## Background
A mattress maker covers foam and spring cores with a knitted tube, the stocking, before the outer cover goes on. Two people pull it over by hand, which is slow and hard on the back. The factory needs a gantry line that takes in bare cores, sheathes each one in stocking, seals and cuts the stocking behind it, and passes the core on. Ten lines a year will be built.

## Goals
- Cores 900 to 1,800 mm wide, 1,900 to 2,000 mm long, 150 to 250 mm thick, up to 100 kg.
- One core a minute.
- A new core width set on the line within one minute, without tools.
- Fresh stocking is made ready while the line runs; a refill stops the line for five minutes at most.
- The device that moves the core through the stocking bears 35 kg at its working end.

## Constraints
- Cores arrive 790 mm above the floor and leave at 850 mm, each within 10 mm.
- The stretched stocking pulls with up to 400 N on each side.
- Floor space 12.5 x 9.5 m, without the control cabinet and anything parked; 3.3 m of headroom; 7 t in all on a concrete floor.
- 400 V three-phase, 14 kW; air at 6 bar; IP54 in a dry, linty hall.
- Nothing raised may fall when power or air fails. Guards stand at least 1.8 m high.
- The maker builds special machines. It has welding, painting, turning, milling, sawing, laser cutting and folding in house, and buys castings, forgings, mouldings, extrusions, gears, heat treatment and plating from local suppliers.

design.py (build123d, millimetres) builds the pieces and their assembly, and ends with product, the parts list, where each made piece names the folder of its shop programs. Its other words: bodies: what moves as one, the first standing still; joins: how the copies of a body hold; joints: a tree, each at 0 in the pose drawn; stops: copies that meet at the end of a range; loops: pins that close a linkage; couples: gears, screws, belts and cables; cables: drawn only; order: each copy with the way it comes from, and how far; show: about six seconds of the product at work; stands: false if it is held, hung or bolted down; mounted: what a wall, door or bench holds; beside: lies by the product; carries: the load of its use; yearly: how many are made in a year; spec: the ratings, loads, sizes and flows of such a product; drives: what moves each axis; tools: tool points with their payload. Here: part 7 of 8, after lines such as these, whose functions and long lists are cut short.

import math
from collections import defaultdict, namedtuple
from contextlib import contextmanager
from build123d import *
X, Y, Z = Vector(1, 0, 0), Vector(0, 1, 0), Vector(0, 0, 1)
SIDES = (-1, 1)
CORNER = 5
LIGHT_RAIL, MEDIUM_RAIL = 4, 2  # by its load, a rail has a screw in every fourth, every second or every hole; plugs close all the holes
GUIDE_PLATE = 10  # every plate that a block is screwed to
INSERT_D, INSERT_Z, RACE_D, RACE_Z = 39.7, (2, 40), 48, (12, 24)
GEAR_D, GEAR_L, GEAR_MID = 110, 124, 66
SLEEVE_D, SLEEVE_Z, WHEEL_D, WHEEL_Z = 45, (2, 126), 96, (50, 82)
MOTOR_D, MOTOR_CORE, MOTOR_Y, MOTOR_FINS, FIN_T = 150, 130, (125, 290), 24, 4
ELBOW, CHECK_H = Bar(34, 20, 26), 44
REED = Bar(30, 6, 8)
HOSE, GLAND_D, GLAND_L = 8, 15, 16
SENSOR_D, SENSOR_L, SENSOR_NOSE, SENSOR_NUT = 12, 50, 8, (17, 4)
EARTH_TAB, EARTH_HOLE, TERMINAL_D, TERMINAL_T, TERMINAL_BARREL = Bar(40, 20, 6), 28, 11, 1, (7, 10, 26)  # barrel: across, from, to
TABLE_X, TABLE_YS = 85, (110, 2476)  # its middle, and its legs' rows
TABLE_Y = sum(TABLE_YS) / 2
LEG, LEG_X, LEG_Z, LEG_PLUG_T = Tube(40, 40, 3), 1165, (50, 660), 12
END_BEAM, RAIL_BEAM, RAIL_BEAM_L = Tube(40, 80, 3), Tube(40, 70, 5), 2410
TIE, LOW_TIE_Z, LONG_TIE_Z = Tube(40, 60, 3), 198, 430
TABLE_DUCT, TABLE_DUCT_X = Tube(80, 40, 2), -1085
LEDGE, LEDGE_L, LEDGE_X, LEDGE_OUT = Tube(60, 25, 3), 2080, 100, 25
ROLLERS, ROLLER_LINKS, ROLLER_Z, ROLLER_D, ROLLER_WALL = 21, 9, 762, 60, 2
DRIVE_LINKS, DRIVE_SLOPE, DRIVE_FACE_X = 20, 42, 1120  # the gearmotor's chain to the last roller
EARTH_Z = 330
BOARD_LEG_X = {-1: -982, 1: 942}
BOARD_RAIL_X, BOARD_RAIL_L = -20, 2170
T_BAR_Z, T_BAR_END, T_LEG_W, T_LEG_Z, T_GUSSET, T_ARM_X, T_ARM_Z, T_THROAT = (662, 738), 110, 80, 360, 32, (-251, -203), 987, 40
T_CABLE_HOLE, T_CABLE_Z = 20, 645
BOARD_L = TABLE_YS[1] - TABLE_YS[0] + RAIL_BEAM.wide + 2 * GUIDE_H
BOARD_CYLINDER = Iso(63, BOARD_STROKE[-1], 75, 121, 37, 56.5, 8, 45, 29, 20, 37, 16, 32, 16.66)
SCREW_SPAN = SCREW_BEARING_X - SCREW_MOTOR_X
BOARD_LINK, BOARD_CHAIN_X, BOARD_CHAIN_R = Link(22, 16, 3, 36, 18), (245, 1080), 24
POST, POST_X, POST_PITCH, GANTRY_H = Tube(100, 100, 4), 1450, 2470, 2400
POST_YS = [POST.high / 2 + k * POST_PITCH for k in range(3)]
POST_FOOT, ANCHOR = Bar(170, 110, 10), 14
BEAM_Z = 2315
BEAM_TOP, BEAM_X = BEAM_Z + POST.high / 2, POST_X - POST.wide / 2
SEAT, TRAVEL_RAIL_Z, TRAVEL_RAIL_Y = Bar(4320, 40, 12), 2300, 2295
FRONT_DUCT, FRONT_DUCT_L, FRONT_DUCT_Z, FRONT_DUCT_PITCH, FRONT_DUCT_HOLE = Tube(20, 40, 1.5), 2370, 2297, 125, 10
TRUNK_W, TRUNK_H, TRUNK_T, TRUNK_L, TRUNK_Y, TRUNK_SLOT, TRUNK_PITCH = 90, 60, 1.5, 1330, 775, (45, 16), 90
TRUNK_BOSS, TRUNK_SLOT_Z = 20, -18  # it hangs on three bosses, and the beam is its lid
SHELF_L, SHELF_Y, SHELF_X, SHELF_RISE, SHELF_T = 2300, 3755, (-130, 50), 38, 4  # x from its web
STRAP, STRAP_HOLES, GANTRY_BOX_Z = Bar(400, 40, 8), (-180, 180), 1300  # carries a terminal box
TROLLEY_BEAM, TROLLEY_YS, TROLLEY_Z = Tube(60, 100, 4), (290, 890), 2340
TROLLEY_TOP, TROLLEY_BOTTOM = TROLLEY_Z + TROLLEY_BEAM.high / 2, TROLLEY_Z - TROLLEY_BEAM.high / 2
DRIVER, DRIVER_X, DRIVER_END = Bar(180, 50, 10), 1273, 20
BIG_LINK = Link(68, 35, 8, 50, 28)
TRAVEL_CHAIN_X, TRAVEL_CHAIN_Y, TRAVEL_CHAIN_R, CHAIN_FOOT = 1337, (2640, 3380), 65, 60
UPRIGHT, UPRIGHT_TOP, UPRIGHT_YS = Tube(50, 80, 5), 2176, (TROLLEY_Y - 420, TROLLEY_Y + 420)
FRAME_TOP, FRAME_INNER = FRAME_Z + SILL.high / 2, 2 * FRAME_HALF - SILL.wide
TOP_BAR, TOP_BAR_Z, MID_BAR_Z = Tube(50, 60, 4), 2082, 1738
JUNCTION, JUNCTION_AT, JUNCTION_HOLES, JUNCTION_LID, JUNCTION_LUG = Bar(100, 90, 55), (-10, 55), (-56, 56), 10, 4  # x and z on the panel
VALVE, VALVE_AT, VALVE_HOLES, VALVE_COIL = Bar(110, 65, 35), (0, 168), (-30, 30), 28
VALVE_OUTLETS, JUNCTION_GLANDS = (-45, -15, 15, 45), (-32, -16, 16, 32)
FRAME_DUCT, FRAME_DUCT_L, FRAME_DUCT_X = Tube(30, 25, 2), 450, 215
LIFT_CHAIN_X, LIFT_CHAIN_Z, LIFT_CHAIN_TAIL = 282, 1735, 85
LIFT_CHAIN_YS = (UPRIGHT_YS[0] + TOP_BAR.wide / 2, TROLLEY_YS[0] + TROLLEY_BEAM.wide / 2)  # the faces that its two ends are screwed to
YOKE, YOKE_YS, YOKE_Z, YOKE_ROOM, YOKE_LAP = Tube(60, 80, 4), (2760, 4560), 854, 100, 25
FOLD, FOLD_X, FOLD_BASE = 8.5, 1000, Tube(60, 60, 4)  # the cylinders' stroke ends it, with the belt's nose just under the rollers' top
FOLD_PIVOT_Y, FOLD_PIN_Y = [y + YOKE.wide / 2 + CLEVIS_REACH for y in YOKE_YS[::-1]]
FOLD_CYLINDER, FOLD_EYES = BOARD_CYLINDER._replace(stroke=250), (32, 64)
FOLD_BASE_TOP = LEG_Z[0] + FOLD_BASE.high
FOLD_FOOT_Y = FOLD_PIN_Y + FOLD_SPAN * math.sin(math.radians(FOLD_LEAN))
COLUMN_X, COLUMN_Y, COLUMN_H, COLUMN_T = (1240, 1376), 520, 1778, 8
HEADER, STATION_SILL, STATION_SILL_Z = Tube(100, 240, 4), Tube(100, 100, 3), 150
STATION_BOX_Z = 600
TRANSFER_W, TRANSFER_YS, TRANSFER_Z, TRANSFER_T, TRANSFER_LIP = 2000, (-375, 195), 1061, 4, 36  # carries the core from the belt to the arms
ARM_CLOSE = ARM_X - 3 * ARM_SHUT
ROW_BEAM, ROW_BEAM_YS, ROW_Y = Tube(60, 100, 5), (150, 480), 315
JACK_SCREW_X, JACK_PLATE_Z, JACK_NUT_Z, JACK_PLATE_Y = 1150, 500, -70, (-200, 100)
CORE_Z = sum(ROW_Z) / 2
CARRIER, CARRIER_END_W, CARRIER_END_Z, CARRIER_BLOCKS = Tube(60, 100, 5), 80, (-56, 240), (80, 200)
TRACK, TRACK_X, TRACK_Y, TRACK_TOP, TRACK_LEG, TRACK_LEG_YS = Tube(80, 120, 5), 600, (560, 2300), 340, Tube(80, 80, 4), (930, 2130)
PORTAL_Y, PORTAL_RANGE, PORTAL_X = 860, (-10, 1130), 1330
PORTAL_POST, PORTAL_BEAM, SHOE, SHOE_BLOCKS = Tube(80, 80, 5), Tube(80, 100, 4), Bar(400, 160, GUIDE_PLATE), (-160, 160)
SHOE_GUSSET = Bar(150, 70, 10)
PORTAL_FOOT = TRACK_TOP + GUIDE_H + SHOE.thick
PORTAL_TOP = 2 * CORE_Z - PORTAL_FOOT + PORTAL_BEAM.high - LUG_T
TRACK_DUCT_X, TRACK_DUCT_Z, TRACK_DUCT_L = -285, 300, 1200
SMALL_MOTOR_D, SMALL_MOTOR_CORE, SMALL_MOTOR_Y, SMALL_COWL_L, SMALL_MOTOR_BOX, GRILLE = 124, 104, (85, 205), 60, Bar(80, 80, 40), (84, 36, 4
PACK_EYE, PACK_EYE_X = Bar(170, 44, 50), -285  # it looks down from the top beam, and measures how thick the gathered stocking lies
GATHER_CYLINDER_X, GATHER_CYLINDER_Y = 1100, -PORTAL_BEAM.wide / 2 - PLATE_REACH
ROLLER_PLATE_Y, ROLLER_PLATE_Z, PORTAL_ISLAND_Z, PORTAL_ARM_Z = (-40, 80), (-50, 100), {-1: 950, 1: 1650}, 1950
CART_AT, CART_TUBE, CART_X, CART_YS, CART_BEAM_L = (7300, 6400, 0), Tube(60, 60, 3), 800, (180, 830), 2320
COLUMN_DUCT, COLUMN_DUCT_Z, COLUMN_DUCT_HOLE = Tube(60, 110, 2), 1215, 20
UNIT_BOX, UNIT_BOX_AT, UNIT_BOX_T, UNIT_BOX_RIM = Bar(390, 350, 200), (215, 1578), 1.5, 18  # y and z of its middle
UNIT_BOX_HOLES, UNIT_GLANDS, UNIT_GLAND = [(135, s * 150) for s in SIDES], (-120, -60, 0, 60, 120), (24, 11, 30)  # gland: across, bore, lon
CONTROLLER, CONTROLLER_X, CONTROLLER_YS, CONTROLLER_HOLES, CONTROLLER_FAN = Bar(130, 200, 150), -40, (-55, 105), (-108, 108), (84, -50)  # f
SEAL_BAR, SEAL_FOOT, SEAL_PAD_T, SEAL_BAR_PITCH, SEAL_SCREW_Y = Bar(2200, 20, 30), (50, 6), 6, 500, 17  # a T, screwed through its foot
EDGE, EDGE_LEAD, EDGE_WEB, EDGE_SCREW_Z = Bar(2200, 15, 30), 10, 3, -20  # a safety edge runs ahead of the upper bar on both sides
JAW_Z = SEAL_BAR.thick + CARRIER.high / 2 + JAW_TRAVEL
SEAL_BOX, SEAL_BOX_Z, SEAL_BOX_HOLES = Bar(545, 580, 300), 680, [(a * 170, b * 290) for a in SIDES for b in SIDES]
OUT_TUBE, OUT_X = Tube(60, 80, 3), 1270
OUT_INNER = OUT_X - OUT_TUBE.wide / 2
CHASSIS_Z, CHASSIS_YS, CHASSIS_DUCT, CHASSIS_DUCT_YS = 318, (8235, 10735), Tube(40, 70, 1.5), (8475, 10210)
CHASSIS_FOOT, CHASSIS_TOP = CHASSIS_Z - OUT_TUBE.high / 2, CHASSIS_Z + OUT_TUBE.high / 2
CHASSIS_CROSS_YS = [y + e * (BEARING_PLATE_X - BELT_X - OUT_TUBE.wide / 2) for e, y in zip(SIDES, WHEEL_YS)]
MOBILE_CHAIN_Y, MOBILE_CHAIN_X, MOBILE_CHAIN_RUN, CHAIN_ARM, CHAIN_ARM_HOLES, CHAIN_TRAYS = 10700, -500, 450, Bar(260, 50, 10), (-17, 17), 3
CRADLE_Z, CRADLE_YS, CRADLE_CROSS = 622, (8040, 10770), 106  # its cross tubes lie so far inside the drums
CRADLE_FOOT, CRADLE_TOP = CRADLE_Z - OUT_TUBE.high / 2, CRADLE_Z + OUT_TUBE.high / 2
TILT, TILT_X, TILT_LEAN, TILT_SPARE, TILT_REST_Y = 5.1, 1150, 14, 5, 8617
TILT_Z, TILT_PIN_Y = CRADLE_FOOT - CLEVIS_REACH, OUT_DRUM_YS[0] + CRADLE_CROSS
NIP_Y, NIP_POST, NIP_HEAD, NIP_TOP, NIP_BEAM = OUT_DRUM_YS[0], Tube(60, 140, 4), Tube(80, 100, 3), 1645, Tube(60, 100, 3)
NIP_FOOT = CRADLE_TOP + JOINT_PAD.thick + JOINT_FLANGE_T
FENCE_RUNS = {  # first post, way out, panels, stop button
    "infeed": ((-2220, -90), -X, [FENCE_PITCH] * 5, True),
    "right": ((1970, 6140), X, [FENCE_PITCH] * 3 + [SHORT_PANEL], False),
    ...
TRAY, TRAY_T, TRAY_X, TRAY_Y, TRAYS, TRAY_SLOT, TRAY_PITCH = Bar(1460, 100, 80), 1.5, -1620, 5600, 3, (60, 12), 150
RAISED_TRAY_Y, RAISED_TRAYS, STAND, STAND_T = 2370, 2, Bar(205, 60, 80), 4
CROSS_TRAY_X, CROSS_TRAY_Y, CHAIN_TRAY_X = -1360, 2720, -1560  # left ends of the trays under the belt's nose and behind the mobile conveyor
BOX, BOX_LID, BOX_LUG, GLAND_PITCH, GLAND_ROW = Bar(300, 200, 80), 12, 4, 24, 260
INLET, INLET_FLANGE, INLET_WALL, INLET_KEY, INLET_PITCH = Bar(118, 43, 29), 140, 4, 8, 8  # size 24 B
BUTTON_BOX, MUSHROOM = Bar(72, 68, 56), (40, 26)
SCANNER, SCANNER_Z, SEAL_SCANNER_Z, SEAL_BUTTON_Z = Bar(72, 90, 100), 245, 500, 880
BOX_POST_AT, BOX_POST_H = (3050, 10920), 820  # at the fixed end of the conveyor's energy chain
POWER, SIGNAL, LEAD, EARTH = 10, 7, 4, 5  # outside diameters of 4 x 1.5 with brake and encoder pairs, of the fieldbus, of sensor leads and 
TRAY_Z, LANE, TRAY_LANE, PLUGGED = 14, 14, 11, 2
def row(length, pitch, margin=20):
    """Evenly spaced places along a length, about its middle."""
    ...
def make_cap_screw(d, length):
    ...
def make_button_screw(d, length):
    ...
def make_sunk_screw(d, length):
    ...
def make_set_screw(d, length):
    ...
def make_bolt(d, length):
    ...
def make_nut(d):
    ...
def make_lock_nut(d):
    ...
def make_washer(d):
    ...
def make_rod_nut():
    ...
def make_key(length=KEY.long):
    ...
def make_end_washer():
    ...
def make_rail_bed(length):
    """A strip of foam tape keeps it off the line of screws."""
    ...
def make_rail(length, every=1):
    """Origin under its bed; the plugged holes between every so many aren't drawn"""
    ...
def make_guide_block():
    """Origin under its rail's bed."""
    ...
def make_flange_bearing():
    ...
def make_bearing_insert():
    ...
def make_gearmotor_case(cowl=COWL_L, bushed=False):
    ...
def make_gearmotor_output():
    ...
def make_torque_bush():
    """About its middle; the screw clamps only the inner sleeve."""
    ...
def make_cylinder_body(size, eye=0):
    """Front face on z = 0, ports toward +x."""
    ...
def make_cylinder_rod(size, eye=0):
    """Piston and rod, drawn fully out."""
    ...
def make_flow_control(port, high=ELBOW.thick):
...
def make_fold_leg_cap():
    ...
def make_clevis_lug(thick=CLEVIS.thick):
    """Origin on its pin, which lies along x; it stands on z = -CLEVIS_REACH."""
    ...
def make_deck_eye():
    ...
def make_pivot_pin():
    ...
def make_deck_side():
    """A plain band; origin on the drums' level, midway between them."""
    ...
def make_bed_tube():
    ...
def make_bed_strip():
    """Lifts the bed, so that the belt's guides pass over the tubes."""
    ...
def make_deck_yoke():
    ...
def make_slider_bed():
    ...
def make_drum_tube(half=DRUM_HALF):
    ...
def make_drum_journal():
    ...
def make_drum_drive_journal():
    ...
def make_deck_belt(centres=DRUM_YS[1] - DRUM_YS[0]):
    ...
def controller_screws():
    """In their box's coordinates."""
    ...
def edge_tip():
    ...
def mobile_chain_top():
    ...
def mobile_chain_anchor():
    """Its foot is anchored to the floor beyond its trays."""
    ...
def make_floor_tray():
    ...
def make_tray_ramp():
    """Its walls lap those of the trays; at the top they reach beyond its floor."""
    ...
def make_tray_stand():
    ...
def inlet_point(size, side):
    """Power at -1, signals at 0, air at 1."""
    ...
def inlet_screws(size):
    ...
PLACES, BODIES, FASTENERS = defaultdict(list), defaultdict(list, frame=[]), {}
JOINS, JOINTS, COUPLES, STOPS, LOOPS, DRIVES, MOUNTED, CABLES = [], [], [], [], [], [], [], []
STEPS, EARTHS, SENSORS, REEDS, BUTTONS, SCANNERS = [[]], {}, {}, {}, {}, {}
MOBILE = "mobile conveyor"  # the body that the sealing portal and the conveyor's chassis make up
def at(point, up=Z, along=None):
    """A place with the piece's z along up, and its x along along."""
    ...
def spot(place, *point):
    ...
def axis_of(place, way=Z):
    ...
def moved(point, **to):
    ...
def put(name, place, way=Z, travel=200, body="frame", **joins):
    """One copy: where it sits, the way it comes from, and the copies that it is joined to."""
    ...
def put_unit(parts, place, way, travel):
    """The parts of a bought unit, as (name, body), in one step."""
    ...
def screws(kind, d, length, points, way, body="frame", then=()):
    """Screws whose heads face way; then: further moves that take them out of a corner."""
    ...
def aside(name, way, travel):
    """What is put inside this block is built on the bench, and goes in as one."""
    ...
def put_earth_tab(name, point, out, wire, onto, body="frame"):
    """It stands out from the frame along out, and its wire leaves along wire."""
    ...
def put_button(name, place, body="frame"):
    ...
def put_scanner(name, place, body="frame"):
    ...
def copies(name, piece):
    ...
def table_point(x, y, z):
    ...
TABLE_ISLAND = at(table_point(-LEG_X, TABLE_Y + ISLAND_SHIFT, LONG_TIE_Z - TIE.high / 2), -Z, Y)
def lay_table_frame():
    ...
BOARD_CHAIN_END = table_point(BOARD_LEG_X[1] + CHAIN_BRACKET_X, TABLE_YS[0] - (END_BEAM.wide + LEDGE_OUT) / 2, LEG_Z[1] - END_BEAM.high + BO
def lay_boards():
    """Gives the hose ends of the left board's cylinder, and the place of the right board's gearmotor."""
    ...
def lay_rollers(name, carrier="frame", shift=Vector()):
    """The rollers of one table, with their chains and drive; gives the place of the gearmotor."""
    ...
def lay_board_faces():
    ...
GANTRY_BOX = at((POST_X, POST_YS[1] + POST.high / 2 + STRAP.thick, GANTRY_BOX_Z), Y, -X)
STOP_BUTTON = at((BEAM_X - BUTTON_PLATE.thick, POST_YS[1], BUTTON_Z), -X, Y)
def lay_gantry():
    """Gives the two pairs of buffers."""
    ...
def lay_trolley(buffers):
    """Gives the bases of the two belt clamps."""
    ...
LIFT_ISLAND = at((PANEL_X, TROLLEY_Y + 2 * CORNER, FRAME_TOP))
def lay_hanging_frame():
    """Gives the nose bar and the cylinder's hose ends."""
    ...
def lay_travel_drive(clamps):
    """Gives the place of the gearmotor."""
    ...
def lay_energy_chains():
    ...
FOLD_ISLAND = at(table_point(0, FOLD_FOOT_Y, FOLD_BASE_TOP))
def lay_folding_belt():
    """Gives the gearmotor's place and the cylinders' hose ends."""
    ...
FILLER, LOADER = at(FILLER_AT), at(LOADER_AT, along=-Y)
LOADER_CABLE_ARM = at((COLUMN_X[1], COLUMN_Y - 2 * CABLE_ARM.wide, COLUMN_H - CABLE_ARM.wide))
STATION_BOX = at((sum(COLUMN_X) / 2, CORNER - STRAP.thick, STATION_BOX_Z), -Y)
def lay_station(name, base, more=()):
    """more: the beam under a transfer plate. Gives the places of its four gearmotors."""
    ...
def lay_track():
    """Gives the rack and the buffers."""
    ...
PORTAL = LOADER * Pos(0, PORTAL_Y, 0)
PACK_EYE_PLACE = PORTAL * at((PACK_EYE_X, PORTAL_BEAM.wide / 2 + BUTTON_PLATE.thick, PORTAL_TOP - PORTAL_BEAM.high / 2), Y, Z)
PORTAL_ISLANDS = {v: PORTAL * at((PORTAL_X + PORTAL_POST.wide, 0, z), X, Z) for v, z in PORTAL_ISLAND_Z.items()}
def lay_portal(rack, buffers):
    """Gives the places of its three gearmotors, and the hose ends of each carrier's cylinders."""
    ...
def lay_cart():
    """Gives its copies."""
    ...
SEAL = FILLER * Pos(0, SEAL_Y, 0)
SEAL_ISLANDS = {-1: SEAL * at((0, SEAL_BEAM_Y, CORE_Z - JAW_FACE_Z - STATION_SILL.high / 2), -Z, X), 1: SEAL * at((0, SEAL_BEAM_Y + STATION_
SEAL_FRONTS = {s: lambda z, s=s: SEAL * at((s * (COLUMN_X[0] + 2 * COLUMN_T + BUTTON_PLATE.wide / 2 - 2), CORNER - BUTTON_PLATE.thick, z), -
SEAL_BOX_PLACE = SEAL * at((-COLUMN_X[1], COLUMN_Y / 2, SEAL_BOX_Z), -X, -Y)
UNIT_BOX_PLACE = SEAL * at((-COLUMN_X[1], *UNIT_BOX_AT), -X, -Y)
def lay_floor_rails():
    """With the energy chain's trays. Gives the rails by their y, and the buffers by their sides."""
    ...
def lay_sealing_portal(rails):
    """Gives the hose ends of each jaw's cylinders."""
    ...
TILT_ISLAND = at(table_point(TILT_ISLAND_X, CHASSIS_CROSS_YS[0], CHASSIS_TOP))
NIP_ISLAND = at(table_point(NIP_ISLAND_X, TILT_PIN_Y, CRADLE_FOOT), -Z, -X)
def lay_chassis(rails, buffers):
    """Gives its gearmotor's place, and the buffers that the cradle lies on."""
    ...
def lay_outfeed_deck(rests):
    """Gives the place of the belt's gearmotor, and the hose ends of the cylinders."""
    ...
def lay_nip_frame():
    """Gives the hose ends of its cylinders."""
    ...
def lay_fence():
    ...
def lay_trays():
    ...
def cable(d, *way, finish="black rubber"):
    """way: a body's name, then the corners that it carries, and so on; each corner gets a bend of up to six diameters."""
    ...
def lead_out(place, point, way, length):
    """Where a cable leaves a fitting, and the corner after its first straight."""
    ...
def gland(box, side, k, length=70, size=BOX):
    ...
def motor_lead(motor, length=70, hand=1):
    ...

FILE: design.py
def small_motor_lead(motor, hand, length=70):
    return lead_out(motor, (0, hand * sum(SMALL_MOTOR_Y) / 2, GEAR_MID + SMALL_MOTOR_CORE / 2 + SMALL_MOTOR_BOX.thick + GLAND_L), Z, length)[::-1]


def sensor_lead(sensor, length=35):
    return lead_out(sensor, (0, 0, SENSOR_L - SENSOR_NOSE), Z, length)[::-1]


def reed_lead(reed, length=35):
    return lead_out(reed, (0, 0, REED.thick), Z, length)[::-1]


def bus_gland(place, side, length=30, size=BUTTON_BOX):
    """Of a stop button or a scanner."""
    return lead_out(place, (side * (size.wide / 2 + GLAND_L), -GLAND_L, BUTTON_BOX.thick / 2), side * X, length)


def local_to(place, points):
    return [spot(place.inverse(), p) for p in points]


def placed(place, points):
    return [spot(place, p) for p in points]


def io_gland(island, side, k, length=45):
    point = (JUNCTION_AT[0] + side * (JUNCTION.long / 2 + GLAND_L), -JUNCTION.thick / 2, JUNCTION_AT[1] + JUNCTION_GLANDS[k])
    return lead_out(island, point, side * X, length)


def air_inlet(island, length=60):
    return lead_out(island, (VALVE_AT[0], -VALVE.thick - GLAND_L, VALVE_AT[1]), -Y, length)[::-1]


def outlet(island, k, length=60):
    return lead_out(island, (VALVE_AT[0] + VALVE_OUTLETS[k], -VALVE.thick / 2, VALVE_AT[1] + VALVE.wide / 2 + GLAND_L), Z, length)


def port(end, length=60):
    body, point, way = end
    return [body, Vector(point) + Vector(way) * length, Vector(point)]

def put_inlets(place, size):
    for side, name in ((-1, "Mains inlet"), (0, "Signal inlet")):
        put(name, place * Pos(inlet_point(size, side)), axis_of(place), 30)
    screws("Cap screw", 4, 10, [spot(place, p + INLET_WALL * Z) for p in inlet_screws(size)], axis_of(place), then=[30 * axis_of(place)])
    put("Air inlet", place * Pos(inlet_point(size, 1)), axis_of(place), 30)


def put_terminal_box(place):
    with aside(f"terminal box {len(PLACES['Terminal box']) + 1}", axis_of(place, X), 400):
        put("Terminal box", place, axis_of(place))
        put_inlets(place, BOX)
    screws("Cap screw", 6, 12, [spot(place, 0, y, BOX_LUG) for y in STRAP_HOLES], axis_of(place), then=[15 * axis_of(place), 200 * axis_of(place, X)])


def wire_coils(island, body):
    for s in SIDES:
        start, coil = io_gland(island, s, -1, 60), lead_out(island, (VALVE_AT[0] + s * (VALVE.long / 2 + VALVE_COIL), -VALVE.thick / 2, VALVE_AT[1]), s * X, 43 + s * JUNCTION_AT[0])
        cable(LEAD, body, *start, *coil[::-1])


def wire_gantry_top():
    """Through the trunking to the front, and the sensors' leads on through the front duct."""
    box, side, under, slot_y = GANTRY_BOX, POST_X + POST.wide / 2, BEAM_Z - POST.high / 2, TRUNK_Y + row(TRUNK_L, TRUNK_PITCH, TRUNK_SLOT[0])[0]

    def trunk(k, lane, out, y):
        start, x, z = gland(box, 1, k, 400), side + (4 - k) * CORNER + LANE, under + TRUNK_SLOT_Z
        return [*start, moved(start[1], x=x, z=z), (x, POST_YS[1] - POST.high, z), (POST_X + lane, POST_YS[1] - 2 * POST.high, z), (POST_X + lane, y, z), (out, y, z)]

    end = motor_lead(TRAVEL_MOTOR, 110)
    cable(POWER, *trunk(0, TRUNK_BOSS, side + 3 * LANE, slot_y - CORNER), (side + 3 * LANE, slot_y - CORNER, GANTRY_H + 60), moved(end[0], z=GANTRY_H + 60), *end)
    for k, name in enumerate(("front", "rear", "post")):
        end, x, y, z = sensor_lead(SENSORS[name]), BEAM_X - LANE - k * CORNER, -FRONT_DUCT.wide / 2 - 2, FRONT_DUCT_Z + (k - 1) * POWER
        way = [*trunk(k + 1, -LANE - k * CORNER, x, slot_y + (k - 1) * CORNER), (x, y, under + TRUNK_SLOT_Z), (x, y, z), (-x, y, z)]
        down = [(-x, y, end[0].Z + 150), end[0] + 60 * Z] if name == "post" else [(-x, y, end[0].Z), moved(end[0], x=-x)]
        cable(LEAD, *way, *down, *end)
    start, end = gland(box, 1, 7), bus_gland(STOP_BUTTON, -1)
    cable(LEAD, *start, moved(end[1], z=start[1].Z), *end[::-1])


def wire_lift():
    island, top, ends = LIFT_ISLAND, TROLLEY_TOP + HOSE, {-1: io_gland(LIFT_ISLAND, -1, 0, 180)[::-1], 1: air_inlet(LIFT_ISLAND)}
    (rise, fall), arch = [y + BIG_LINK.high / 2 for y in LIFT_CHAIN_YS], TOP_BAR_Z + 90
    level, under, mouth, bend = BEAM_TOP + SHELF_RISE + BIG_LINK.high / 2, BEAM_Z - 120, SHELF_Y - SHELF_L / 2 - 50, TRAVEL_CHAIN_Y[1] + TRAVEL_CHAIN_R - CORNER
    for s, k, d in ((-1, 4, SIGNAL), (1, 5, HOSE)):
        start, x = gland(GANTRY_BOX, 1, k, 600), TRAVEL_CHAIN_X - s * LANE / 2
        way = [*start, moved(start[1], x=x, z=under), (x, mouth, under), (x, mouth, level), (x, bend, level), (x, bend, chain_top_z())]
        y, across, low = TROLLEY_YS[1] - 2 * DRIVER.wide - s * LANE / 2, LIFT_CHAIN_X - s * LANE / 2, LIFT_CHAIN_Z - (fall - rise) / 2 + CORNER
        way += ["trolley", (x, y, chain_top_z()), (DRIVER_X - 50, y, top), (across, y, top), (across, fall, top + 3 * LANE), (across, fall, TROLLEY_BOTTOM - 100)]
        way += ["lift", (across, fall, low), (across, rise, low), (across, rise, arch), (across + 130, rise, arch), (across + 130, rise, TOP_BAR_Z - 150)]
        duct = Vector(FRAME_DUCT_X + FRAME_DUCT_L / 2 + 50, UPRIGHT_YS[0], FRAME_TOP + FRAME_DUCT.high * 0.6)
        cable(d, *way, *([duct + 200 * Z, duct, moved(duct, x=ends[s][0].X)] if s < 0 else [moved(ends[s][0], x=across + 130, y=rise), moved(ends[s][0], x=across + 130)]), *ends[s])
    wire_coils(island, "lift")
    for k, end in enumerate(LIFT_HOSES):
        start, end = outlet(island, k, 60 + 30 * k), port(end, 70)
        cable(HOSE, "lift", *start, moved(end[1], x=end[1].X + 90 * (1 - k), z=start[1].Z) if k else moved(end[1], z=start[1].Z + 60), *end[1:])
    for k, reed in enumerate(REEDS["lift"]):
        start, end = io_gland(island, -1, k + 1, 110), reed_lead(reed)
        cable(LEAD, "lift", *start, moved(start[1], x=end[0].X + 60, y=end[0].Y), *[end[0] + 60 * X] * (k == 0), *end)


def tray_run(k, x, z):
    """From a bottom gland of the gantry's box down into the cross tray, along its own lane to x, and up to z."""
    start, lane = gland(GANTRY_BOX, -1, k, 200), CROSS_TRAY_Y + (3.5 - k) * TRAY_LANE
    return [*start, moved(start[1], y=lane, z=300), moved(start[1], y=lane, z=TRAY_Z), (x, lane, TRAY_Z), (x, lane, z)]


def wire_table():
    tie, spine, end = LOW_TIE_Z + TIE.high / 2 + POWER, LOW_TIE_Z - TIE.high / 2 + POWER, motor_lead(ROLLER_MOTOR)
    cable(POWER, *tray_run(7, end[0].X, tie), moved(end[0], z=tie), end[1])
    end = motor_lead(BOARD_MOTOR, 120)
    cable(POWER, *tray_run(6, TABLE_X, tie), (TABLE_X, TABLE_YS[1] - 100, tie), (TABLE_X, TABLE_YS[1] - 250, spine), (TABLE_X, end[0].Y, spine), moved(end[0], z=spine), end[1])
    for k, d, end in ((5, SIGNAL, io_gland(TABLE_ISLAND, 1, 1, 110)[::-1]), (4, HOSE, air_inlet(TABLE_ISLAND))):
        cable(d, *tray_run(k, end[0].X, end[0].Z), *end)
    duct, chain = table_point(TABLE_DUCT_X, 0, LOW_TIE_Z + (TIE.high + TABLE_DUCT.high) / 2), Vector(0, TABLE_YS[0] - (END_BEAM.wide + LEDGE_OUT) / 2, LEG_Z[1] - END_BEAM.high + BOARD_LINK.high * 0.6)
    end, hole, bend = sensor_lead(SENSORS["board"], 25), table_point(BOARD_LEG_X[1], chain.Y, T_CABLE_Z), TABLE_X + BOARD_CHAIN_X[1] + BOARD_CHAIN_R
    way = [*tray_run(3, duct.X, duct.Z), moved(duct, y=chain.Y - 30), moved(chain, x=duct.X, z=chain.Z - 90), moved(chain, x=duct.X), moved(chain, x=TABLE_X + BOARD_CHAIN_X[0])]
    upper = BOARD_CHAIN_END - Z * BOARD_LINK.high / 2
    front = moved(hole, y=TABLE_Y - BOARD_L / 2 - 3 * GUIDE_PLATE)
    cable(LEAD, *way, "right board", moved(chain, x=bend), moved(upper, x=bend), moved(upper, x=hole.X + T_CABLE_HOLE / 2), hole, front, moved(front, x=end[0].X), moved(end[0], y=front.Y), *end)
    start, end = io_gland(TABLE_ISLAND, 1, 0), sensor_lead(SENSORS["table"])
    beam = moved(end[0], y=TABLE_YS[1] - END_BEAM.wide / 2 - LEAD)
    cable(LEAD, start[0], moved(start[1], y=beam.Y), moved(beam, x=start[1].X), beam, *end)
    for k, reed in enumerate(REEDS["left board"]):
        start, end = io_gland(TABLE_ISLAND, -1, k + 1), reed_lead(reed)
        under = T_LEG_Z - (k + 3) * LANE
        cable(LEAD, *start, moved(start[1], y=end[0].Y, z=under), moved(end[0], z=under), end[1])
    wire_coils(TABLE_ISLAND, "frame")
    for k, end in enumerate(BOARD_HOSES):
        start, end = outlet(TABLE_ISLAND, k, 70), port(end)
        rise = end[1] + 90 * k * Y
        cable(HOSE, *start, moved(rise, z=start[1].Z), *[rise] * k, *end)


def wire_belt():
    runners, level, end = {s: TABLE_X + s * (FOLD_X + FOLD_BASE.wide - POWER) for s in SIDES}, FOLD_BASE_TOP + POWER, motor_lead(BELT_MOTOR, 110)
    beside = end[0] + X * (MOTOR_D / 2 + 3 * POWER)
    cable(POWER, *tray_run(0, runners[1], level), (runners[1], end[0].Y, level), moved(beside, z=level), moved(beside, z=YOKE_Z - 2 * YOKE_ROOM), "fold", beside, *end)
    end = io_gland(FOLD_ISLAND, 1, 1, 110)[::-1]
    cable(SIGNAL, *tray_run(2, end[0].X, end[0].Z), *end)
    end = air_inlet(FOLD_ISLAND)
    cable(HOSE, *tray_run(1, end[0].X, end[0].Z), end[1])
    start, end = io_gland(FOLD_ISLAND, -1, 0, 300), sensor_lead(SENSORS["deck"])
    turn = Vector(runners[-1], FOLD_FOOT_Y - FOLD_BASE.wide, level)
    cable(LEAD, *start, moved(turn, x=start[1].X - 100), turn, moved(turn, y=FOLD_PIVOT_Y + YOKE_ROOM / 2), (turn.X, FOLD_PIVOT_Y + YOKE_ROOM / 2, YOKE_Z - YOKE_ROOM), "fold", (end[0].X, FOLD_PIVOT_Y, YOKE_Z - YOKE_ROOM), moved(end[0], y=FOLD_PIVOT_Y), *end)
    for k, reed in enumerate(REEDS["fold"]):
        start, end = io_gland(FOLD_ISLAND, 1, 2 * k, 200), reed_lead(reed, 50)
        cable(LEAD, start[0], moved(start[1], x=end[0].X - 100), "right fold cylinder", end[0] - 100 * X, end[1])
    wire_coils(FOLD_ISLAND, "frame")
    for k, end in enumerate(FOLD_HOSES):
        start, end = outlet(FOLD_ISLAND, k, 60 + 20 * (k in (1, 2))), port(end, 80)
        cable(HOSE, *start, moved(end[1], y=FOLD_FOOT_Y + 150, z=start[1].Z), *end)


def wire_station(name, base, motors):
    box, local = base * STATION_BOX, base.inverse()
    lower, upper, *jacks = [[spot(local, p) for p in motor_lead(motor, 90)] for motor in motors]
    sill = STATION_SILL_Z + STATION_SILL.high / 2 + LANE
    for k, end in enumerate((jacks[1], lower, jacks[0])):
        start = [spot(local, p) for p in gland(box, -1, k, 70 + LANE * k)]
        x = JACK_SCREW_X - 2 * MOTOR_D - (k + 8) * LANE
        foot = moved(end[0], z=sill) - X * ARM_CLOSE / 2 * (end is lower)  # a loop rises from the middle of the gearmotor's travel
        way = [*start, moved(start[1], x=x), moved(start[1], x=x, y=ROW_Y, z=sill), *[moved(foot, y=ROW_Y), foot] * (k > 0)]
        cable(POWER, *[spot(base, p) for p in way], f"{name} lower arm 4" if end is lower else "frame", *[spot(base, p) for p in end])
    start, top = [spot(local, p) for p in gland(box, 1, 0)], COLUMN_H + LANE
    way = [start[0], moved(start[1], z=top), moved(start[1], x=COLUMN_X[0] - 200, y=HEADER.wide / 2, z=top), Vector(upper[0].X - ARM_CLOSE / 2, HEADER.wide / 2, top)]
    cable(POWER, *[spot(base, p) for p in way], f"{name} upper arm 4", *[spot(base, p) for p in (moved(upper[0], z=top + 120), *upper)])


def wire_portal():
    """Its leads hang in a loop between an arm on the column and one on the portal."""
    box, local, front = LOADER * STATION_BOX, PORTAL.inverse(), PORTAL_BEAM.wide / 2
    hook, beam_run = spot(local * LOADER * LOADER_CABLE_ARM, 0, 0, POWER / 2), PORTAL_FOOT + SHOE_GUSSET.wide + LANE
    leads = [("portal", POWER, motor_lead(PORTAL_MOTORS[0])), ("lower carrier", POWER, small_motor_lead(PORTAL_MOTORS[1], 1)), ("upper carrier", POWER, small_motor_lead(PORTAL_MOTORS[2], -1))]
    leads += [("portal", d, end) for island in PORTAL_ISLANDS.values() for d, end in ((SIGNAL, io_gland(island, 1, 1)[::-1]), (HOSE, air_inlet(island)))]
    for k, (body, d, end) in enumerate(leads):
        start, x, end = [spot(local, p) for p in gland(box, 1, 7 - k)], PORTAL_X + PORTAL_POST.wide + (k + 1) * LANE, [spot(local, p) for p in end]
        arm, belly = PORTAL_ARM_Z + POWER / 2, hook.Z - 1000
        fixed = [start[0], moved(start[1], z=hook.Z - 500), moved(hook, x=x, y=start[1].Y), moved(hook, x=x, y=hook.Y + 100), Vector(x, hook.Y + 100, belly)]
        way = [Vector(x, -100, belly), Vector(x, -100, arm), Vector(x, 170, arm)]
        if k == 0:
            way += [Vector(x, 170, beam_run), Vector(PORTAL_X, front + POWER, beam_run), Vector(0, front + POWER, beam_run), Vector(0, front + POWER, TRACK_TOP), moved(end[0], x=0, z=TRACK_TOP)]
        elif body == "portal":
            way.append(Vector(x, 170, end[0].Z + 100))
        slack = [Vector(x, 170, end[0].Z - 150), moved(end[0], z=end[0].Z - 150)] * (body != "portal")
        cable(d, *[spot(PORTAL, p) for p in fixed], "portal", *[spot(PORTAL, p) for p in way], body, *[spot(PORTAL, p) for p in (*slack, *end)])
    for v, island in PORTAL_ISLANDS.items():
        wire_coils(island, "portal")
        for k, end in enumerate(PORTAL_HOSES[v]):
            start, end = [spot(local, p) for p in outlet(island, k, 50 + LANE * k)], [spot(local, p) for p in port(end, 70)[1:]]
            y, z = (k * POWER, PORTAL_TOP + HOSE / 2) if v > 0 else (front + (k + 2) * POWER, beam_run)
            turn = math.copysign(GATHER_CYLINDER_X, end[1].X) + 150
            corners = [*start, moved(start[1], y=y, z=z), Vector(turn, y, z), *[Vector(turn, y, end[0].Z)] * (v < 0), moved(end[0], x=turn), *end[k % 2:]]
            cable(HOSE, "portal", *[spot(PORTAL, p) for p in corners])
        for k, reed in enumerate(REEDS["upper carrier" if v > 0 else "lower carrier"]):
            start, end = local_to(PORTAL, io_gland(island, v, 2 * k, 110)), local_to(PORTAL, reed_lead(reed, 50 + LANE * k))
            y, z = -PORTAL_BEAM.wide / 2 - LANE, (PORTAL_TOP - PORTAL_BEAM.high / 2 if v > 0 else PORTAL_FOOT + PORTAL_BEAM.high / 4) + k * POWER
            cable(LEAD, "portal", *placed(PORTAL, [*start, moved(start[1], y=y), moved(start[1], y=y, z=z), Vector(end[0].X, y, z), *end]))
    start, end = local_to(PORTAL, io_gland(PORTAL_ISLANDS[1], -1, 0, 60)), local_to(PORTAL, lead_out(PACK_EYE_PLACE, (PACK_EYE.long / 2 + GLAND_L, 0, PACK_EYE.thick / 2), X, 30)[::-1])
    top = Vector(start[1].X, front + 3 * LANE, PORTAL_TOP - PORTAL_BEAM.high / 4)
    cable(LEAD, "portal", *placed(PORTAL, [*start, moved(start[1], y=top.Y), top, moved(top, x=PORTAL_X, y=front + LEAD), moved(top, x=end[0].X + 150, y=front + LEAD), *end]))


def wire_loader_front():
    """Its photo eye, through the track's duct, and the scanner on its fence."""
    box, sill = LOADER * STATION_BOX, STATION_SILL_Z + STATION_SILL.high / 2 + LANE
    start, end = local_to(LOADER, gland(box, -1, 3, 120)), local_to(LOADER, sensor_lead(SENSORS["loader"]))
    x, hole = JACK_SCREW_X - 2 * MOTOR_D, Vector(TRACK_DUCT_X, TRACK_Y[1] - TRACK.wide - TABLE_DUCT.high, TRACK_DUCT_Z)
    way = [moved(start[1], x=x), Vector(x, ROW_Y, sill), Vector(hole.X, ROW_Y, sill), Vector(hole.X, TRACK_LEG_YS[0], sill), moved(hole, y=TRACK_LEG_YS[0] + 50), hole]
    top = moved(end[0], z=TRACK_TOP + 3 * LANE)
    cable(LEAD, *placed(LOADER, [*start, *way, moved(hole, z=top.Z), moved(top, x=hole.X), top - 30 * Y - 100 * X, top - 30 * Y, *end]))
    start, end = gland(box, -1, 5, 100), bus_gland(SCANNERS["loader"], 1, size=SCANNER)[::-1]
    rail = FENCE_RUNS["loader"][0][1] + POWER
    cable(LEAD, *start, moved(start[1], y=rail, z=end[0].Z), moved(end[0], x=end[0].X - 200, y=rail), end[0] - 60 * X, *end)


def seal_gland(side, k, length=70):
    return gland(SEAL_BOX_PLACE, side, k, length, SEAL_BOX)


def wire_heaters():
    """From the transformer through the duct to each controller, and from there round the column to the sealing bar."""
    depth, (low, high), edge = COLUMN_DUCT.wide / 2, CONTROLLER_YS, CONTROLLER_X + CONTROLLER.wide / 2
    under, floor = low - CONTROLLER.long / 2, 40 - UNIT_BOX.long / 2
    inside = [[(x, under, depth)] for x in UNIT_GLANDS[:3]]
    inside += [[(UNIT_GLANDS[3], floor, depth), (edge + 35, floor + 30, depth), (edge + 35, high - 30, depth), (edge, high - 30, depth)], [(UNIT_GLANDS[4], high + 30, depth), (edge, high + 30, depth)]]
    ends = [placed(UNIT_BOX_PLACE, way) for way in inside]
    for k, d, end in ((5, SIGNAL, ends[1]), (6, POWER, ends[2]), (9, POWER, ends[4])):
        cable(d, MOBILE, *seal_gland(1, k, 50), moved(end[0], z=COLUMN_DUCT_Z - COLUMN_DUCT.high), *end)
    cable(SIGNAL, MOBILE, *placed(UNIT_BOX_PLACE, [(CONTROLLER_X, low + CONTROLLER.long / 2, depth), (CONTROLLER_X, high - CONTROLLER.long / 2, depth)]))
    for s, start in zip(SIDES, (ends[3], ends[0])):
        end = lead_out(SEAL, (-SEAL_BAR.long / 2, ROW_Y, CORE_Z + JAW_Z - (CARRIER.high + SEAL_BAR.thick) / 2 + s * POWER * 0.6), -X, 65 + s * SIGNAL)[::-1]
        back = Vector(start[0].X, SEAL.position.Y + COLUMN_Y + 5 * LANE, COLUMN_DUCT_Z + (s - 1) * LANE)
        lane = [moved(start[0], z=back.Z) + Vector(-LANE, 30), back - LANE * X] if s < 0 else [back]
        cable(POWER, MOBILE, *start[::-1], moved(start[0], z=back.Z), *lane, moved(back, x=end[0].X), "upper jaw", *end)


def wire_sealing_portal():
    edges = {s: Vector(-EDGE.long / 2, ROW_Y + s * (CARRIER.wide + EDGE.wide) / 2, CORE_Z + JAW_Z + edge_tip() + EDGE.thick / 2) for s in SIDES}
    leads = [(MOBILE, d, end) for island in SEAL_ISLANDS.values() for d, end in ((SIGNAL, io_gland(island, -1, 1, 110)[::-1]), (HOSE, air_inlet(island, 50)))]
    for k, (body, d, end) in enumerate([*leads, ("upper jaw", LEAD, lead_out(SEAL, edges[1], -X, 30)[::-1])]):
        start = seal_gland(1, k, 70 + k * LANE)
        back = spot(SEAL, k * LANE - COLUMN_X[1] + 2 * LANE, COLUMN_Y + (k + 0.6) * HOSE, start[1].Z)
        cable(d, MOBILE, *start, moved(start[1], y=back.Y), back, moved(back, z=end[0].Z), moved(end[0], y=back.Y), body, *end)
    cable(LEAD, "upper jaw", *[p for s in SIDES for p in lead_out(SEAL, moved(edges[s], x=EDGE.long / 2), X, 40)[::-s]])
    for v, jaw in ((-1, "lower jaw"), (1, "upper jaw")):
        island = SEAL_ISLANDS[v]
        wire_coils(island, MOBILE)
        for k, end in enumerate(SEAL_HOSES[v]):
            start, end = outlet(island, k, 60 + LANE * (k in (1, 2))), port(end, 70)
            cable(HOSE, MOBILE, *start, moved(start[1], x=math.copysign(300, end[1].X)), moved(end[1], x=end[1].X - math.copysign(150, end[1].X)), *end)
        for k, reed in enumerate(REEDS[jaw]):
            start, end = io_gland(island, -1, 2 * k, 150), reed_lead(reed, 20)
            cable(LEAD, MOBILE, *start, moved(end[0], x=start[1].X - 100), *end)
    start, end = io_gland(SEAL_ISLANDS[-1], 1, 0), sensor_lead(SENSORS["jaws"])
    cable(LEAD, MOBILE, *start, moved(start[1], y=end[0].Y), moved(end[0], x=start[1].X), *end)


def wire_safety():
    """Each stop button above a scanner hangs on that scanner's lead; the infeed's pair is reached from the filler's box, through the left trays."""
    for name, scanner in SCANNERS.items():
        (start, low), (end, high) = bus_gland(scanner, -1, size=SCANNER), bus_gland(BUTTONS[name], -1)
        cable(LEAD, MOBILE if "column" in name else "frame", start, *[p + 2 * LEAD * axis_of(scanner) for p in (low, high)], end)
    for k, name in ((8, "left column"), (7, "right column")):
        start, end = seal_gland(-1, k, 80 + (8 - k) * LANE), bus_gland(SCANNERS[name], 1, size=SCANNER)[::-1]
        front = moved(start[1], y=SEAL.position.Y - 2 * LANE)
        cable(LEAD, MOBILE, *start, front, moved(front, x=end[0].X), *end)
    start, end, raised = gland(FILLER * STATION_BOX, -1, 5, 100), bus_gland(SCANNERS["infeed"], 1, size=SCANNER)[::-1], STAND.long + TRAY_Z
    rail, sill = FENCE_RUNS["infeed"][0][0] + POWER, Vector(COLUMN_X[0] - 100, start[1].Y, STATION_SILL_Z)
    over = Vector(TRAY_X, sill.Y, STAND.long + 2 * TRAY.thick)
    way = [moved(start[1], x=sill.X), sill, moved(sill, x=-POST_X), moved(over, x=-POST_X), over, moved(over, z=raised), (TRAY_X, RAISED_TRAY_Y - 50, raised), (rail, RAISED_TRAY_Y - 50, end[0].Z)]
    cable(LEAD, *start, *way, moved(end[0], x=rail, y=end[0].Y + 200), end[0] + 60 * Y, *end)


def wire_mobile_conveyor():
    """From its box through the energy chain; the sealing portal's three leads go on through the chassis' duct."""
    low, high = TRAY_T + BIG_LINK.high / 2, mobile_chain_top() - BIG_LINK.high / 2
    centre, corner = Vector(MOBILE_CHAIN_X - MOBILE_CHAIN_RUN, 0, (low + high) / 2), (high - low) / 2 / math.cos(math.pi / 8)
    sizes = (POWER, SIGNAL, HOSE, POWER, POWER, LEAD)
    for k, d in enumerate(sizes):
        start, y = gland(OUTFEED_BOX, -1, k, 100), MOBILE_CHAIN_Y + sum(sizes[:k]) + (d - sum(sizes)) / 2
        fixed = [moved(start[1], y=y, z=200), moved(start[1], y=y, z=low), (mobile_chain_anchor() - 200, y, low)]
        bend = [moved(centre - X.rotate(Axis.Y, -angle) * corner, y=y) for angle in (67.5, 22.5, -22.5, -67.5)]
        turn = Vector(MOBILE_CHAIN_X + 100 + k * LANE, CHASSIS_DUCT_YS[1] + 160 - k * LANE, high)
        if k < 3:
            end, duct = seal_gland(-1, k, 130 + k * LANE)[::-1], table_point(-OUT_X - (OUT_TUBE.wide + CHASSIS_DUCT.wide) / 2, turn.Y, CHASSIS_Z + (1 - k) * LANE)
            way = [moved(turn, x=duct.X), duct, moved(duct, y=CHASSIS_YS[0]), moved(end[0], y=CRADLE_YS[0]), *end]
        elif k == 3:
            end, inside = motor_lead(OUTFEED_MOTOR, 100, -1), TABLE_X - OUT_INNER + POWER
            way = [moved(turn, x=inside), (inside, end[0].Y + 300, high), (end[0].X, end[0].Y + 150, high), "tilt", *end]
        elif k == 4:
            end, inside = motor_lead(AXLE_MOTOR, 160), TABLE_X + OUT_INNER - POWER
            along = Vector(inside, CHASSIS_CROSS_YS[0], end[0].Z)
            way = [moved(turn, x=inside), (inside, turn.Y - 200, CHASSIS_Z), (inside, TILT_REST_Y + 100, CHASSIS_Z), moved(along, y=TILT_REST_Y), along, moved(along, x=end[0].X), *end]
        else:
            end = bus_gland(BUTTONS["outfeed"], -1)[::-1]
            way = [moved(turn, x=end[0].X), moved(end[0], y=turn.Y), end[1]]
        cable(d, *start, *fixed, MOBILE, *bend, moved(turn, y=y), turn, *way)


def wire_outfeed_valves():
    """From the sealing portal's box; what goes to the tall frame rises behind its right post."""
    leads = [(body, d, end) for body, island, side in ((MOBILE, TILT_ISLAND, -1), ("tilt", NIP_ISLAND, 1)) for d, end in ((SIGNAL, io_gland(island, side, 1, 110)[::-1]), (HOSE, air_inlet(island)))]
    for k, (body, d, end) in enumerate(leads):
        start = seal_gland(-1, k + 3, 175 + k * LANE)
        back = moved(start[1], y=CRADLE_YS[0] + k * LANE)
        cable(d, MOBILE, *start, back, moved(back, x=end[0].X), *[moved(end[0], y=TILT_PIN_Y, z=z) for z in (back.Z, end[0].Z) if body == MOBILE], body, *end)
    wire_coils(TILT_ISLAND, MOBILE)
    wire_coils(NIP_ISLAND, "tilt")
    for k, end in enumerate(TILT_HOSES):
        start, end = outlet(TILT_ISLAND, k, 60 + 20 * (k in (1, 2))), port(end, 60)
        side, level = math.copysign(1, end[1].X), CHASSIS_TOP + (k % 2 + 4) * LANE
        down = start[1] + 250 * side * X
        cable(HOSE, MOBILE, *start, down, moved(down, z=level), table_point(side * (TILT_X - 300), TILT_PIN_Y + 100, level), table_point(side * (TILT_X - 200), TILT_PIN_Y - 100, level), end[0], end[1] - 80 * Y, *end)
    for k, reed in enumerate(REEDS["tilt"]):
        start, end = io_gland(TILT_ISLAND, 1, 2 * k, 200), reed_lead(reed, 30 + k * LANE)
        cable(LEAD, MOBILE, start[0], moved(start[1], x=end[0].X), "right tilt cylinder", *end)

    def up_the_post(start, k):
        post = table_point(OUT_X + (k - 2.5) * POWER, NIP_Y + NIP_POST.high / 2 + HOSE, NIP_TOP + (k + 2) * POWER)
        out = table_point(OUT_X + OUT_TUBE.wide, TILT_PIN_Y + OUT_TUBE.wide + k * POWER, CRADLE_FOOT - LANE)
        over = moved(out, z=NIP_FOOT + 60)
        return [*start, moved(start[1], y=out.Y), moved(out, x=start[1].X), out, over, moved(post, z=over.Z + 80), post]

    for k, end in enumerate(NIP_HOSES):
        way, end = up_the_post(outlet(NIP_ISLAND, k, 50), k), port(end, 60)
        along = moved(way[-1], x=end[1].X + 50)
        cable(HOSE, "tilt", *way, along, end[1] + 50 * X, *end)
    for k, reed in enumerate(REEDS["nip"]):
        way, end = up_the_post(io_gland(NIP_ISLAND, -1, 2 * k, 110), k + 4), reed_lead(reed, 20)
        cable(LEAD, "tilt", *way, moved(end[0], x=end[0].X + 120, z=way[-1].Z), end[0] + 60 * X, *end)
    start, end = io_gland(NIP_ISLAND, 1, 0, 150), sensor_lead(SENSORS["outfeed"], 110)
    under = Vector(end[0].X, TILT_PIN_Y + OUT_TUBE.wide, CRADLE_FOOT - LANE)
    cable(LEAD, "tilt", *start, moved(under, x=start[1].X), under, moved(under, z=CRADLE_Z), moved(end[0], z=CRADLE_Z), *end)


def earth_lead(name, length=40, body="frame"):
    """Screws a ring terminal onto that frame's tab."""
    place = EARTHS[name] * Pos(EARTH_HOLE, 0, 0)
    put("Earth terminal", place, axis_of(place), 20, body)
    screws("Cap screw", 6, 12, [spot(place, 0, 0, TERMINAL_T)], axis_of(place), body)
    return lead_out(place, (0, TERMINAL_BARREL[2], (TERMINAL_BARREL[0] + TERMINAL_T) / 2), Y, length)


def wire_earths():
    """From each box to its frame, and from the gantry to the table and to the folding belt."""
    boxes = {"gantry": gland(GANTRY_BOX, 1, 6, 40), "filler": gland(FILLER * STATION_BOX, -1, 7, 40), "loader": gland(LOADER * STATION_BOX, -1, 7, 40), "sealing portal": seal_gland(-1, 9, 135), "box post": gland(OUTFEED_BOX, -1, 7, 40)}
    starts = {**boxes, "table": earth_lead("front post", 160), "fold base": earth_lead("middle post", 200)}
    for name, start in starts.items():
        body = MOBILE if name == "sealing portal" else "frame"
        cable(EARTH, body, *start, *earth_lead(name, 160 if name == "table" else 40, body)[::-1], finish="#a3b81e plastic")


OUTFEED_BOX = at((BOX_POST_AT[0] + CART_TUBE.wide / 2 + STRAP.thick, BOX_POST_AT[1], STATION_BOX_Z), X)

def lay_wiring():
    with aside("box post", Z, 100):
        MOUNTED.append(put("Post foot", at((*BOX_POST_AT, 0))))
        post = put("Box post", at((*BOX_POST_AT, POST_FOOT.thick)), weld=MOUNTED[-1])
        put("Box strap", OUTFEED_BOX, X, weld=post)
        put_earth_tab("box post", (BOX_POST_AT[0], BOX_POST_AT[1] + CART_TUBE.high / 2, EARTH_Z - STRAP.long / 4), Y, Z, post)
    for place in (GANTRY_BOX, FILLER * STATION_BOX, LOADER * STATION_BOX, OUTFEED_BOX):
        put_terminal_box(place)
    put("Seal transformer", SEAL_BOX_PLACE, -X, 400, MOBILE)
    screws("Cap screw", 8, 20, [spot(SEAL_BOX_PLACE, *p, BOX_LUG) for p in SEAL_BOX_HOLES], -X, MOBILE)
    put("Controller box", UNIT_BOX_PLACE, -X, body=MOBILE)
    screws("Cap screw", 5, 10, [spot(UNIT_BOX_PLACE, *p, UNIT_BOX_T) for p in UNIT_BOX_HOLES], -X, MOBILE)
    for y in CONTROLLER_YS:
        put_unit([("Heat controller", MOBILE), ("Controller fan", MOBILE)], UNIT_BOX_PLACE * Pos(CONTROLLER_X, y, UNIT_BOX_T), -X, 250)
    screws("Cap screw", 5, 16, [spot(UNIT_BOX_PLACE, *p, UNIT_BOX_T + BOX_LUG) for p in controller_screws()], -X, MOBILE)
    put_button("gantry", STOP_BUTTON)
    for s, name in zip(SIDES, ("left column", "right column")):
        put_button(name, SEAL_FRONTS[s](SEAL_BUTTON_Z), MOBILE)
        put_scanner(name, SEAL_FRONTS[s](SEAL_SCANNER_Z), MOBILE)
    wire_gantry_top()
    wire_lift()
    wire_table()
    wire_belt()
    wire_station("filler", FILLER, FILLER_MOTORS)
    wire_station("loader", LOADER, LOADER_MOTORS)
    wire_portal()
    wire_loader_front()
    wire_heaters()
    wire_sealing_portal()
    wire_safety()
    wire_mobile_conveyor()
    wire_outfeed_valves()
    wire_earths()


lay_trays()
lay_table_frame()
BOARD_HOSES, BOARD_MOTOR = lay_boards()
ROLLER_MOTOR = lay_rollers("roller")
lay_board_faces()
BELT_MOTOR, FOLD_HOSES = lay_folding_belt()
CLAMPS = lay_trolley(lay_gantry())
NOSE, LIFT_HOSES = lay_hanging_frame()
TRAVEL_MOTOR = lay_travel_drive(CLAMPS)
lay_energy_chains()
FILLER_MOTORS, LOADER_MOTORS = lay_station("filler", FILLER, [("Transfer tube", FOLD_BASE.wide / 2, TRANSFER_Z - TRANSFER_T - FOLD_BASE.high / 2)]), lay_station("loader", LOADER)
PORTAL_MOTORS, PORTAL_HOSES = lay_portal(*lay_track())
FLOOR_RAILS, RAIL_BUFFERS = lay_floor_rails()
SEAL_HOSES = lay_sealing_portal(FLOOR_RAILS)
AXLE_MOTOR, RESTS = lay_chassis(FLOOR_RAILS, RAIL_BUFFERS)
OUTFEED_MOTOR, TILT_HOSES = lay_outfeed_deck(RESTS)
NIP_HOSES = lay_nip_frame()
CART = lay_cart()
lay_fence()
lay_wiring()

if __name__ == "__main__":
    assembly = Compound(children=[
        *copies("Floor tray", make_floor_tray()),  # Floor tray
        *copies("Tray stand", make_tray_stand()),  # Tray stand
        *copies("Nut M8", make_nut(8)),  # Nut M8
        *copies("Tray ramp", make_tray_ramp()),  # Tray ramp
        *copies("Button screw M6x12", make_button_screw(6, 12)),  # Button screw M6x12
        *copies("Nut M6", make_nut(6)),  # Nut M6
        *copies("Table end beam", make_table_end_beam()),  # Table end beam
        *copies("Table leg", make_table_leg()),  # Table leg
        *copies("Table long tie", make_table_long_tie()),  # Table long tie
        *copies("Table low tie", make_table_low_tie()),  # Table low tie
        *copies("Table rail beam", make_table_rail_beam()),  # Table rail beam
        *copies("Side rail", make_side_rail()),  # Side rail
        *copies("Roller motor plate", make_roller_motor_plate()),  # Roller motor plate
        *copies("Drive guard end", make_drive_guard_end()),  # Drive guard end
        *copies("Chain trough", make_chain_trough()),  # Chain trough
        *copies("Switch lug", make_switch_lug()),  # Switch lug
        *copies("Leg plug", make_leg_plug()),  # Leg plug
        *copies("Table spine", make_table_spine()),  # Table spine
        *copies("Table duct", make_table_duct()),  # Table duct
        *copies("Chain ledge", make_chain_ledge()),  # Chain ledge
        *copies("Table middle beam", make_table_middle_beam()),  # Table middle beam
        *copies("Screw motor plate", make_screw_motor_plate()),  # Screw motor plate
        *copies("Screw bearing plate", make_screw_bearing_plate()),  # Screw bearing plate
        *copies("Board cylinder plate", make_board_cylinder_plate()),  # Board cylinder plate
        *copies("Cylinder gusset", make_plate_gusset(STATION_SILL)),  # Cylinder gusset
        *copies("Earth tab", make_earth_tab()),  # Earth tab
        *copies("Valve panel", make_valve_panel()),  # Valve panel
        *copies("Levelling foot", make_levelling_foot()),  # Levelling foot
        *copies("Nut M12", make_nut(12)),  # Nut M12
        *copies("Photo eye", make_sensor()),  # Photo eye
        *copies("Board rail bed", make_rail_bed(BOARD_RAIL_L)),  # Board rail bed
        *copies("Board rail", make_rail(BOARD_RAIL_L)),  # Board rail
        *copies("Cap screw M5x20", make_cap_screw(5, 20)),  # Cap screw M5x20
        *copies("Board tie", make_board_tie()),  # Board tie
        *copies("Tie plug", make_tie_plug()),  # Tie plug
        *copies("Rod lug", make_rod_lug()),  # Rod lug
        *copies("Guide block", make_guide_block()),  # Guide block
        *copies("T-plate", make_t_plate()),  # T-plate
        *copies("Cap screw M5x16", make_cap_screw(5, 16)),  # Cap screw M5x16
        *copies("Button screw M8x20", make_button_screw(8, 20)),  # Button screw M8x20
        *copies("Nut lug", make_nut_lug()),  # Nut lug
        *copies("Board cylinder body", make_cylinder_body(BOARD_CYLINDER)),  # Board cylinder body
        *copies("Board cylinder rod", make_cylinder_rod(BOARD_CYLINDER)),  # Board cylinder rod
        *copies("Cap screw M8x20", make_cap_screw(8, 20)),  # Cap screw M8x20
        *copies("Rod nut", make_rod_nut()),  # Rod nut
        *copies("Flow control", make_flow_control(BOARD_CYLINDER.port)),  # Flow control
        *copies("Reed switch", make_reed_switch()),  # Reed switch
        *copies("Valve", make_valve()),  # Valve
        *copies("Cap screw M5x40", make_cap_screw(5, 40)),  # Cap screw M5x40
        *copies("Junction box", make_junction_box()),  # Junction box
        *copies("Cap screw M5x10", make_cap_screw(5, 10)),  # Cap screw M5x10
        *copies("Board nut", make_lead_nut()),  # Board nut
        *copies("Board screw", make_lead_screw((-SCREW_SPAN - INSERT_Z[0], SLEEVE_Z[0]), INSERT_Z[1] - INSERT_Z[0])),  # Board screw
        *copies("Flange bearing", make_flange_bearing()),  # Flange bearing
        *copies("Bearing insert", make_bearing_insert()),  # Bearing insert
        *copies("Bolt M14x30", make_bolt(14, 30)),  # Bolt M14x30
        *copies("Set screw M6x6", make_set_screw(6, 6)),  # Set screw M6x6
        *copies("Key", make_key()),  # Key
        *copies("Screw gearmotor case", make_gearmotor_case()),  # Screw gearmotor case
        *copies("Screw gearmotor output", make_gearmotor_output()),  # Screw gearmotor output
        *copies("Cap screw M10x20", make_cap_screw(10, 20)),  # Cap screw M10x20
        *copies("Roller gearmotor case", make_gearmotor_case()),  # Roller gearmotor case
        *copies("Roller gearmotor output", make_gearmotor_output()),  # Roller gearmotor output
        *copies("Cap screw M10x35", make_cap_screw(10, 35)),  # Cap screw M10x35
        *copies("Washer M10", make_washer(10)),  # Washer M10
        *copies("Nut M10", make_nut(10)),  # Nut M10
        *copies("Sprocket shaft", make_sprocket_shaft()),  # Sprocket shaft
        *copies("End washer", make_end_washer()),  # End washer
        *copies("Bolt M10x25", make_bolt(10, 25)),  # Bolt M10x25
        *copies("Roller tube", make_roller_tube()),  # Roller tube
        *copies("Plain head", make_plain_head()),  # Plain head
        *copies("Sprocket head", make_sprocket_head()),  # Sprocket head
        *copies("Roller bearing outer", make_roller_bearing_outer()),  # Roller bearing outer
        *copies("Roller bearing inner", make_roller_bearing_inner()),  # Roller bearing inner
        *copies("Roller pin", make_roller_pin()),  # Roller pin
        *copies("Drive chain", make_chain(DRIVE_LINKS)),  # Drive chain
        *copies("Roller chain", make_chain(ROLLER_LINKS)),  # Roller chain
        *copies("Chain guard", make_chain_guard()),  # Chain guard
        *copies("Guard end", make_guard_end()),  # Guard end
        *copies("Button screw M4x6", make_button_screw(4, 6)),  # Button screw M4x6
        *copies("Drive guard", make_drive_guard()),  # Drive guard
        *copies("Board backing", make_board_backing()),  # Board backing
        *copies("Backing plug", make_backing_plug()),  # Backing plug
        *copies("Side board", make_side_board()),  # Side board
        *copies("Sunk screw M5x20", make_sunk_screw(5, 20)),  # Sunk screw M5x20
        *copies("Board chain", make_board_chain()),  # Board chain
        *copies("Fold runner", make_fold_runner()),  # Fold runner
        *copies("Fold cross tube", make_fold_cross_tube()),  # Fold cross tube
        *copies("Fold leg", make_fold_leg()),  # Fold leg
        *copies("Fold leg cap", make_fold_leg_cap()),  # Fold leg cap
        *copies("Clevis lug", make_clevis_lug()),  # Clevis lug
        *copies("Deck side", make_deck_side()),  # Deck side
        *copies("Bed tube", make_bed_tube()),  # Bed tube
        *copies("Deck yoke", make_deck_yoke()),  # Deck yoke
        *copies("Bed strip", make_bed_strip()),  # Bed strip
        *copies("Slider bed", make_slider_bed()),  # Slider bed
        *copies("Deck eye", make_deck_eye()),  # Deck eye
        *copies("Jack lug", make_jack_lug()),  # Jack lug
        *copies("Drum tube", make_drum_tube()),  # Drum tube
        *copies("Drum journal", make_drum_journal()),  # Drum journal
        *copies("Bolt M14x40", make_bolt(14, 40)),  # Bolt M14x40
        *copies("Nut M14", make_nut(14)),  # Nut M14
        *copies("Drum drive journal", make_drum_drive_journal()),  # Drum drive journal
        *copies("Belt gearmotor case", make_gearmotor_case(bushed=True)),  # Belt gearmotor case
        *copies("Belt gearmotor output", make_gearmotor_output()),  # Belt gearmotor output
        *copies("Torque bush", make_torque_bush()),  # Torque bush
        *copies("Cap screw M10x30", make_cap_screw(10, 30)),  # Cap screw M10x30
        *copies("Deck belt", make_deck_belt()),  # Deck belt
        *copies("Pivot pin", make_pivot_pin()),  # Pivot pin
        *copies("Washer M12", make_washer(12)),  # Washer M12
        *copies("Lock nut M12", make_lock_nut(12)),  # Lock nut M12
        *copies("Fold cylinder body", make_cylinder_body(FOLD_CYLINDER, FOLD_EYES[0])),  # Fold cylinder body
        *copies("Fold cylinder rod", make_cylinder_rod(FOLD_CYLINDER, FOLD_EYES[1])),  # Fold cylinder rod
        *copies("Flow control with check", make_flow_control(BOARD_CYLINDER.port, CHECK_H)),  # Flow control with check
        *copies("Post", make_post()),  # Post
        *copies("Post foot", make_post_foot()),  # Post foot
        *copies("Splice flange", make_splice_flange()),  # Splice flange
        *copies("Post cleat", make_post_cleat()),  # Post cleat
        *copies("Box strap", make_box_strap()),  # Box strap
        *copies("Button plate", make_button_plate()),  # Button plate
        *copies("Front beam", make_front_beam()),  # Front beam
        *copies("Post head", make_post_head()),  # Post head
        *copies("Post cap", make_post_cap()),  # Post cap
        *copies("Long beam", make_long_beam()),  # Long beam
        *copies("Rear beam", make_rear_beam()),  # Rear beam
        *copies("Rail seat", make_rail_seat()),  # Rail seat
        *copies("Stop lug", make_stop_lug()),  # Stop lug
        *copies("Buffer pad", make_buffer_pad()),  # Buffer pad
        *copies("Bearing plate", make_bearing_plate()),  # Bearing plate
        *copies("Idler plate", make_idler_plate()),  # Idler plate
        *copies("Chain shelf", make_chain_shelf()),  # Chain shelf
        *copies("Trunking boss", make_trunking_boss()),  # Trunking boss
        *copies("Bolt M10x35", make_bolt(10, 35)),  # Bolt M10x35
        *copies("Front duct", make_front_duct()),  # Front duct
        *copies("Trunking", make_trunking()),  # Trunking
        *copies("Cap screw M6x12", make_cap_screw(6, 12)),  # Cap screw M6x12
        *copies("Travel rail bed", make_rail_bed(SEAT.long)),  # Travel rail bed
        *copies("Travel rail", make_rail(SEAT.long, MEDIUM_RAIL)),  # Travel rail
        *copies("Buffer", make_buffer()),  # Buffer
        *copies("Limit switch", make_sensor()),  # Limit switch
        *copies("Trolley end", make_trolley_end()),  # Trolley end
        *copies("Trolley beam", make_trolley_beam()),  # Trolley beam
        *copies("Hanger tube", make_hanger_tube()),  # Hanger tube
        *copies("Hanger", make_hanger()),  # Hanger
        *copies("Hanger gusset", make_hanger_gusset()),  # Hanger gusset
        *copies("Hanger tie", make_hanger_tie()),  # Hanger tie
        *copies("Bridge post", make_bridge_post()),  # Bridge post
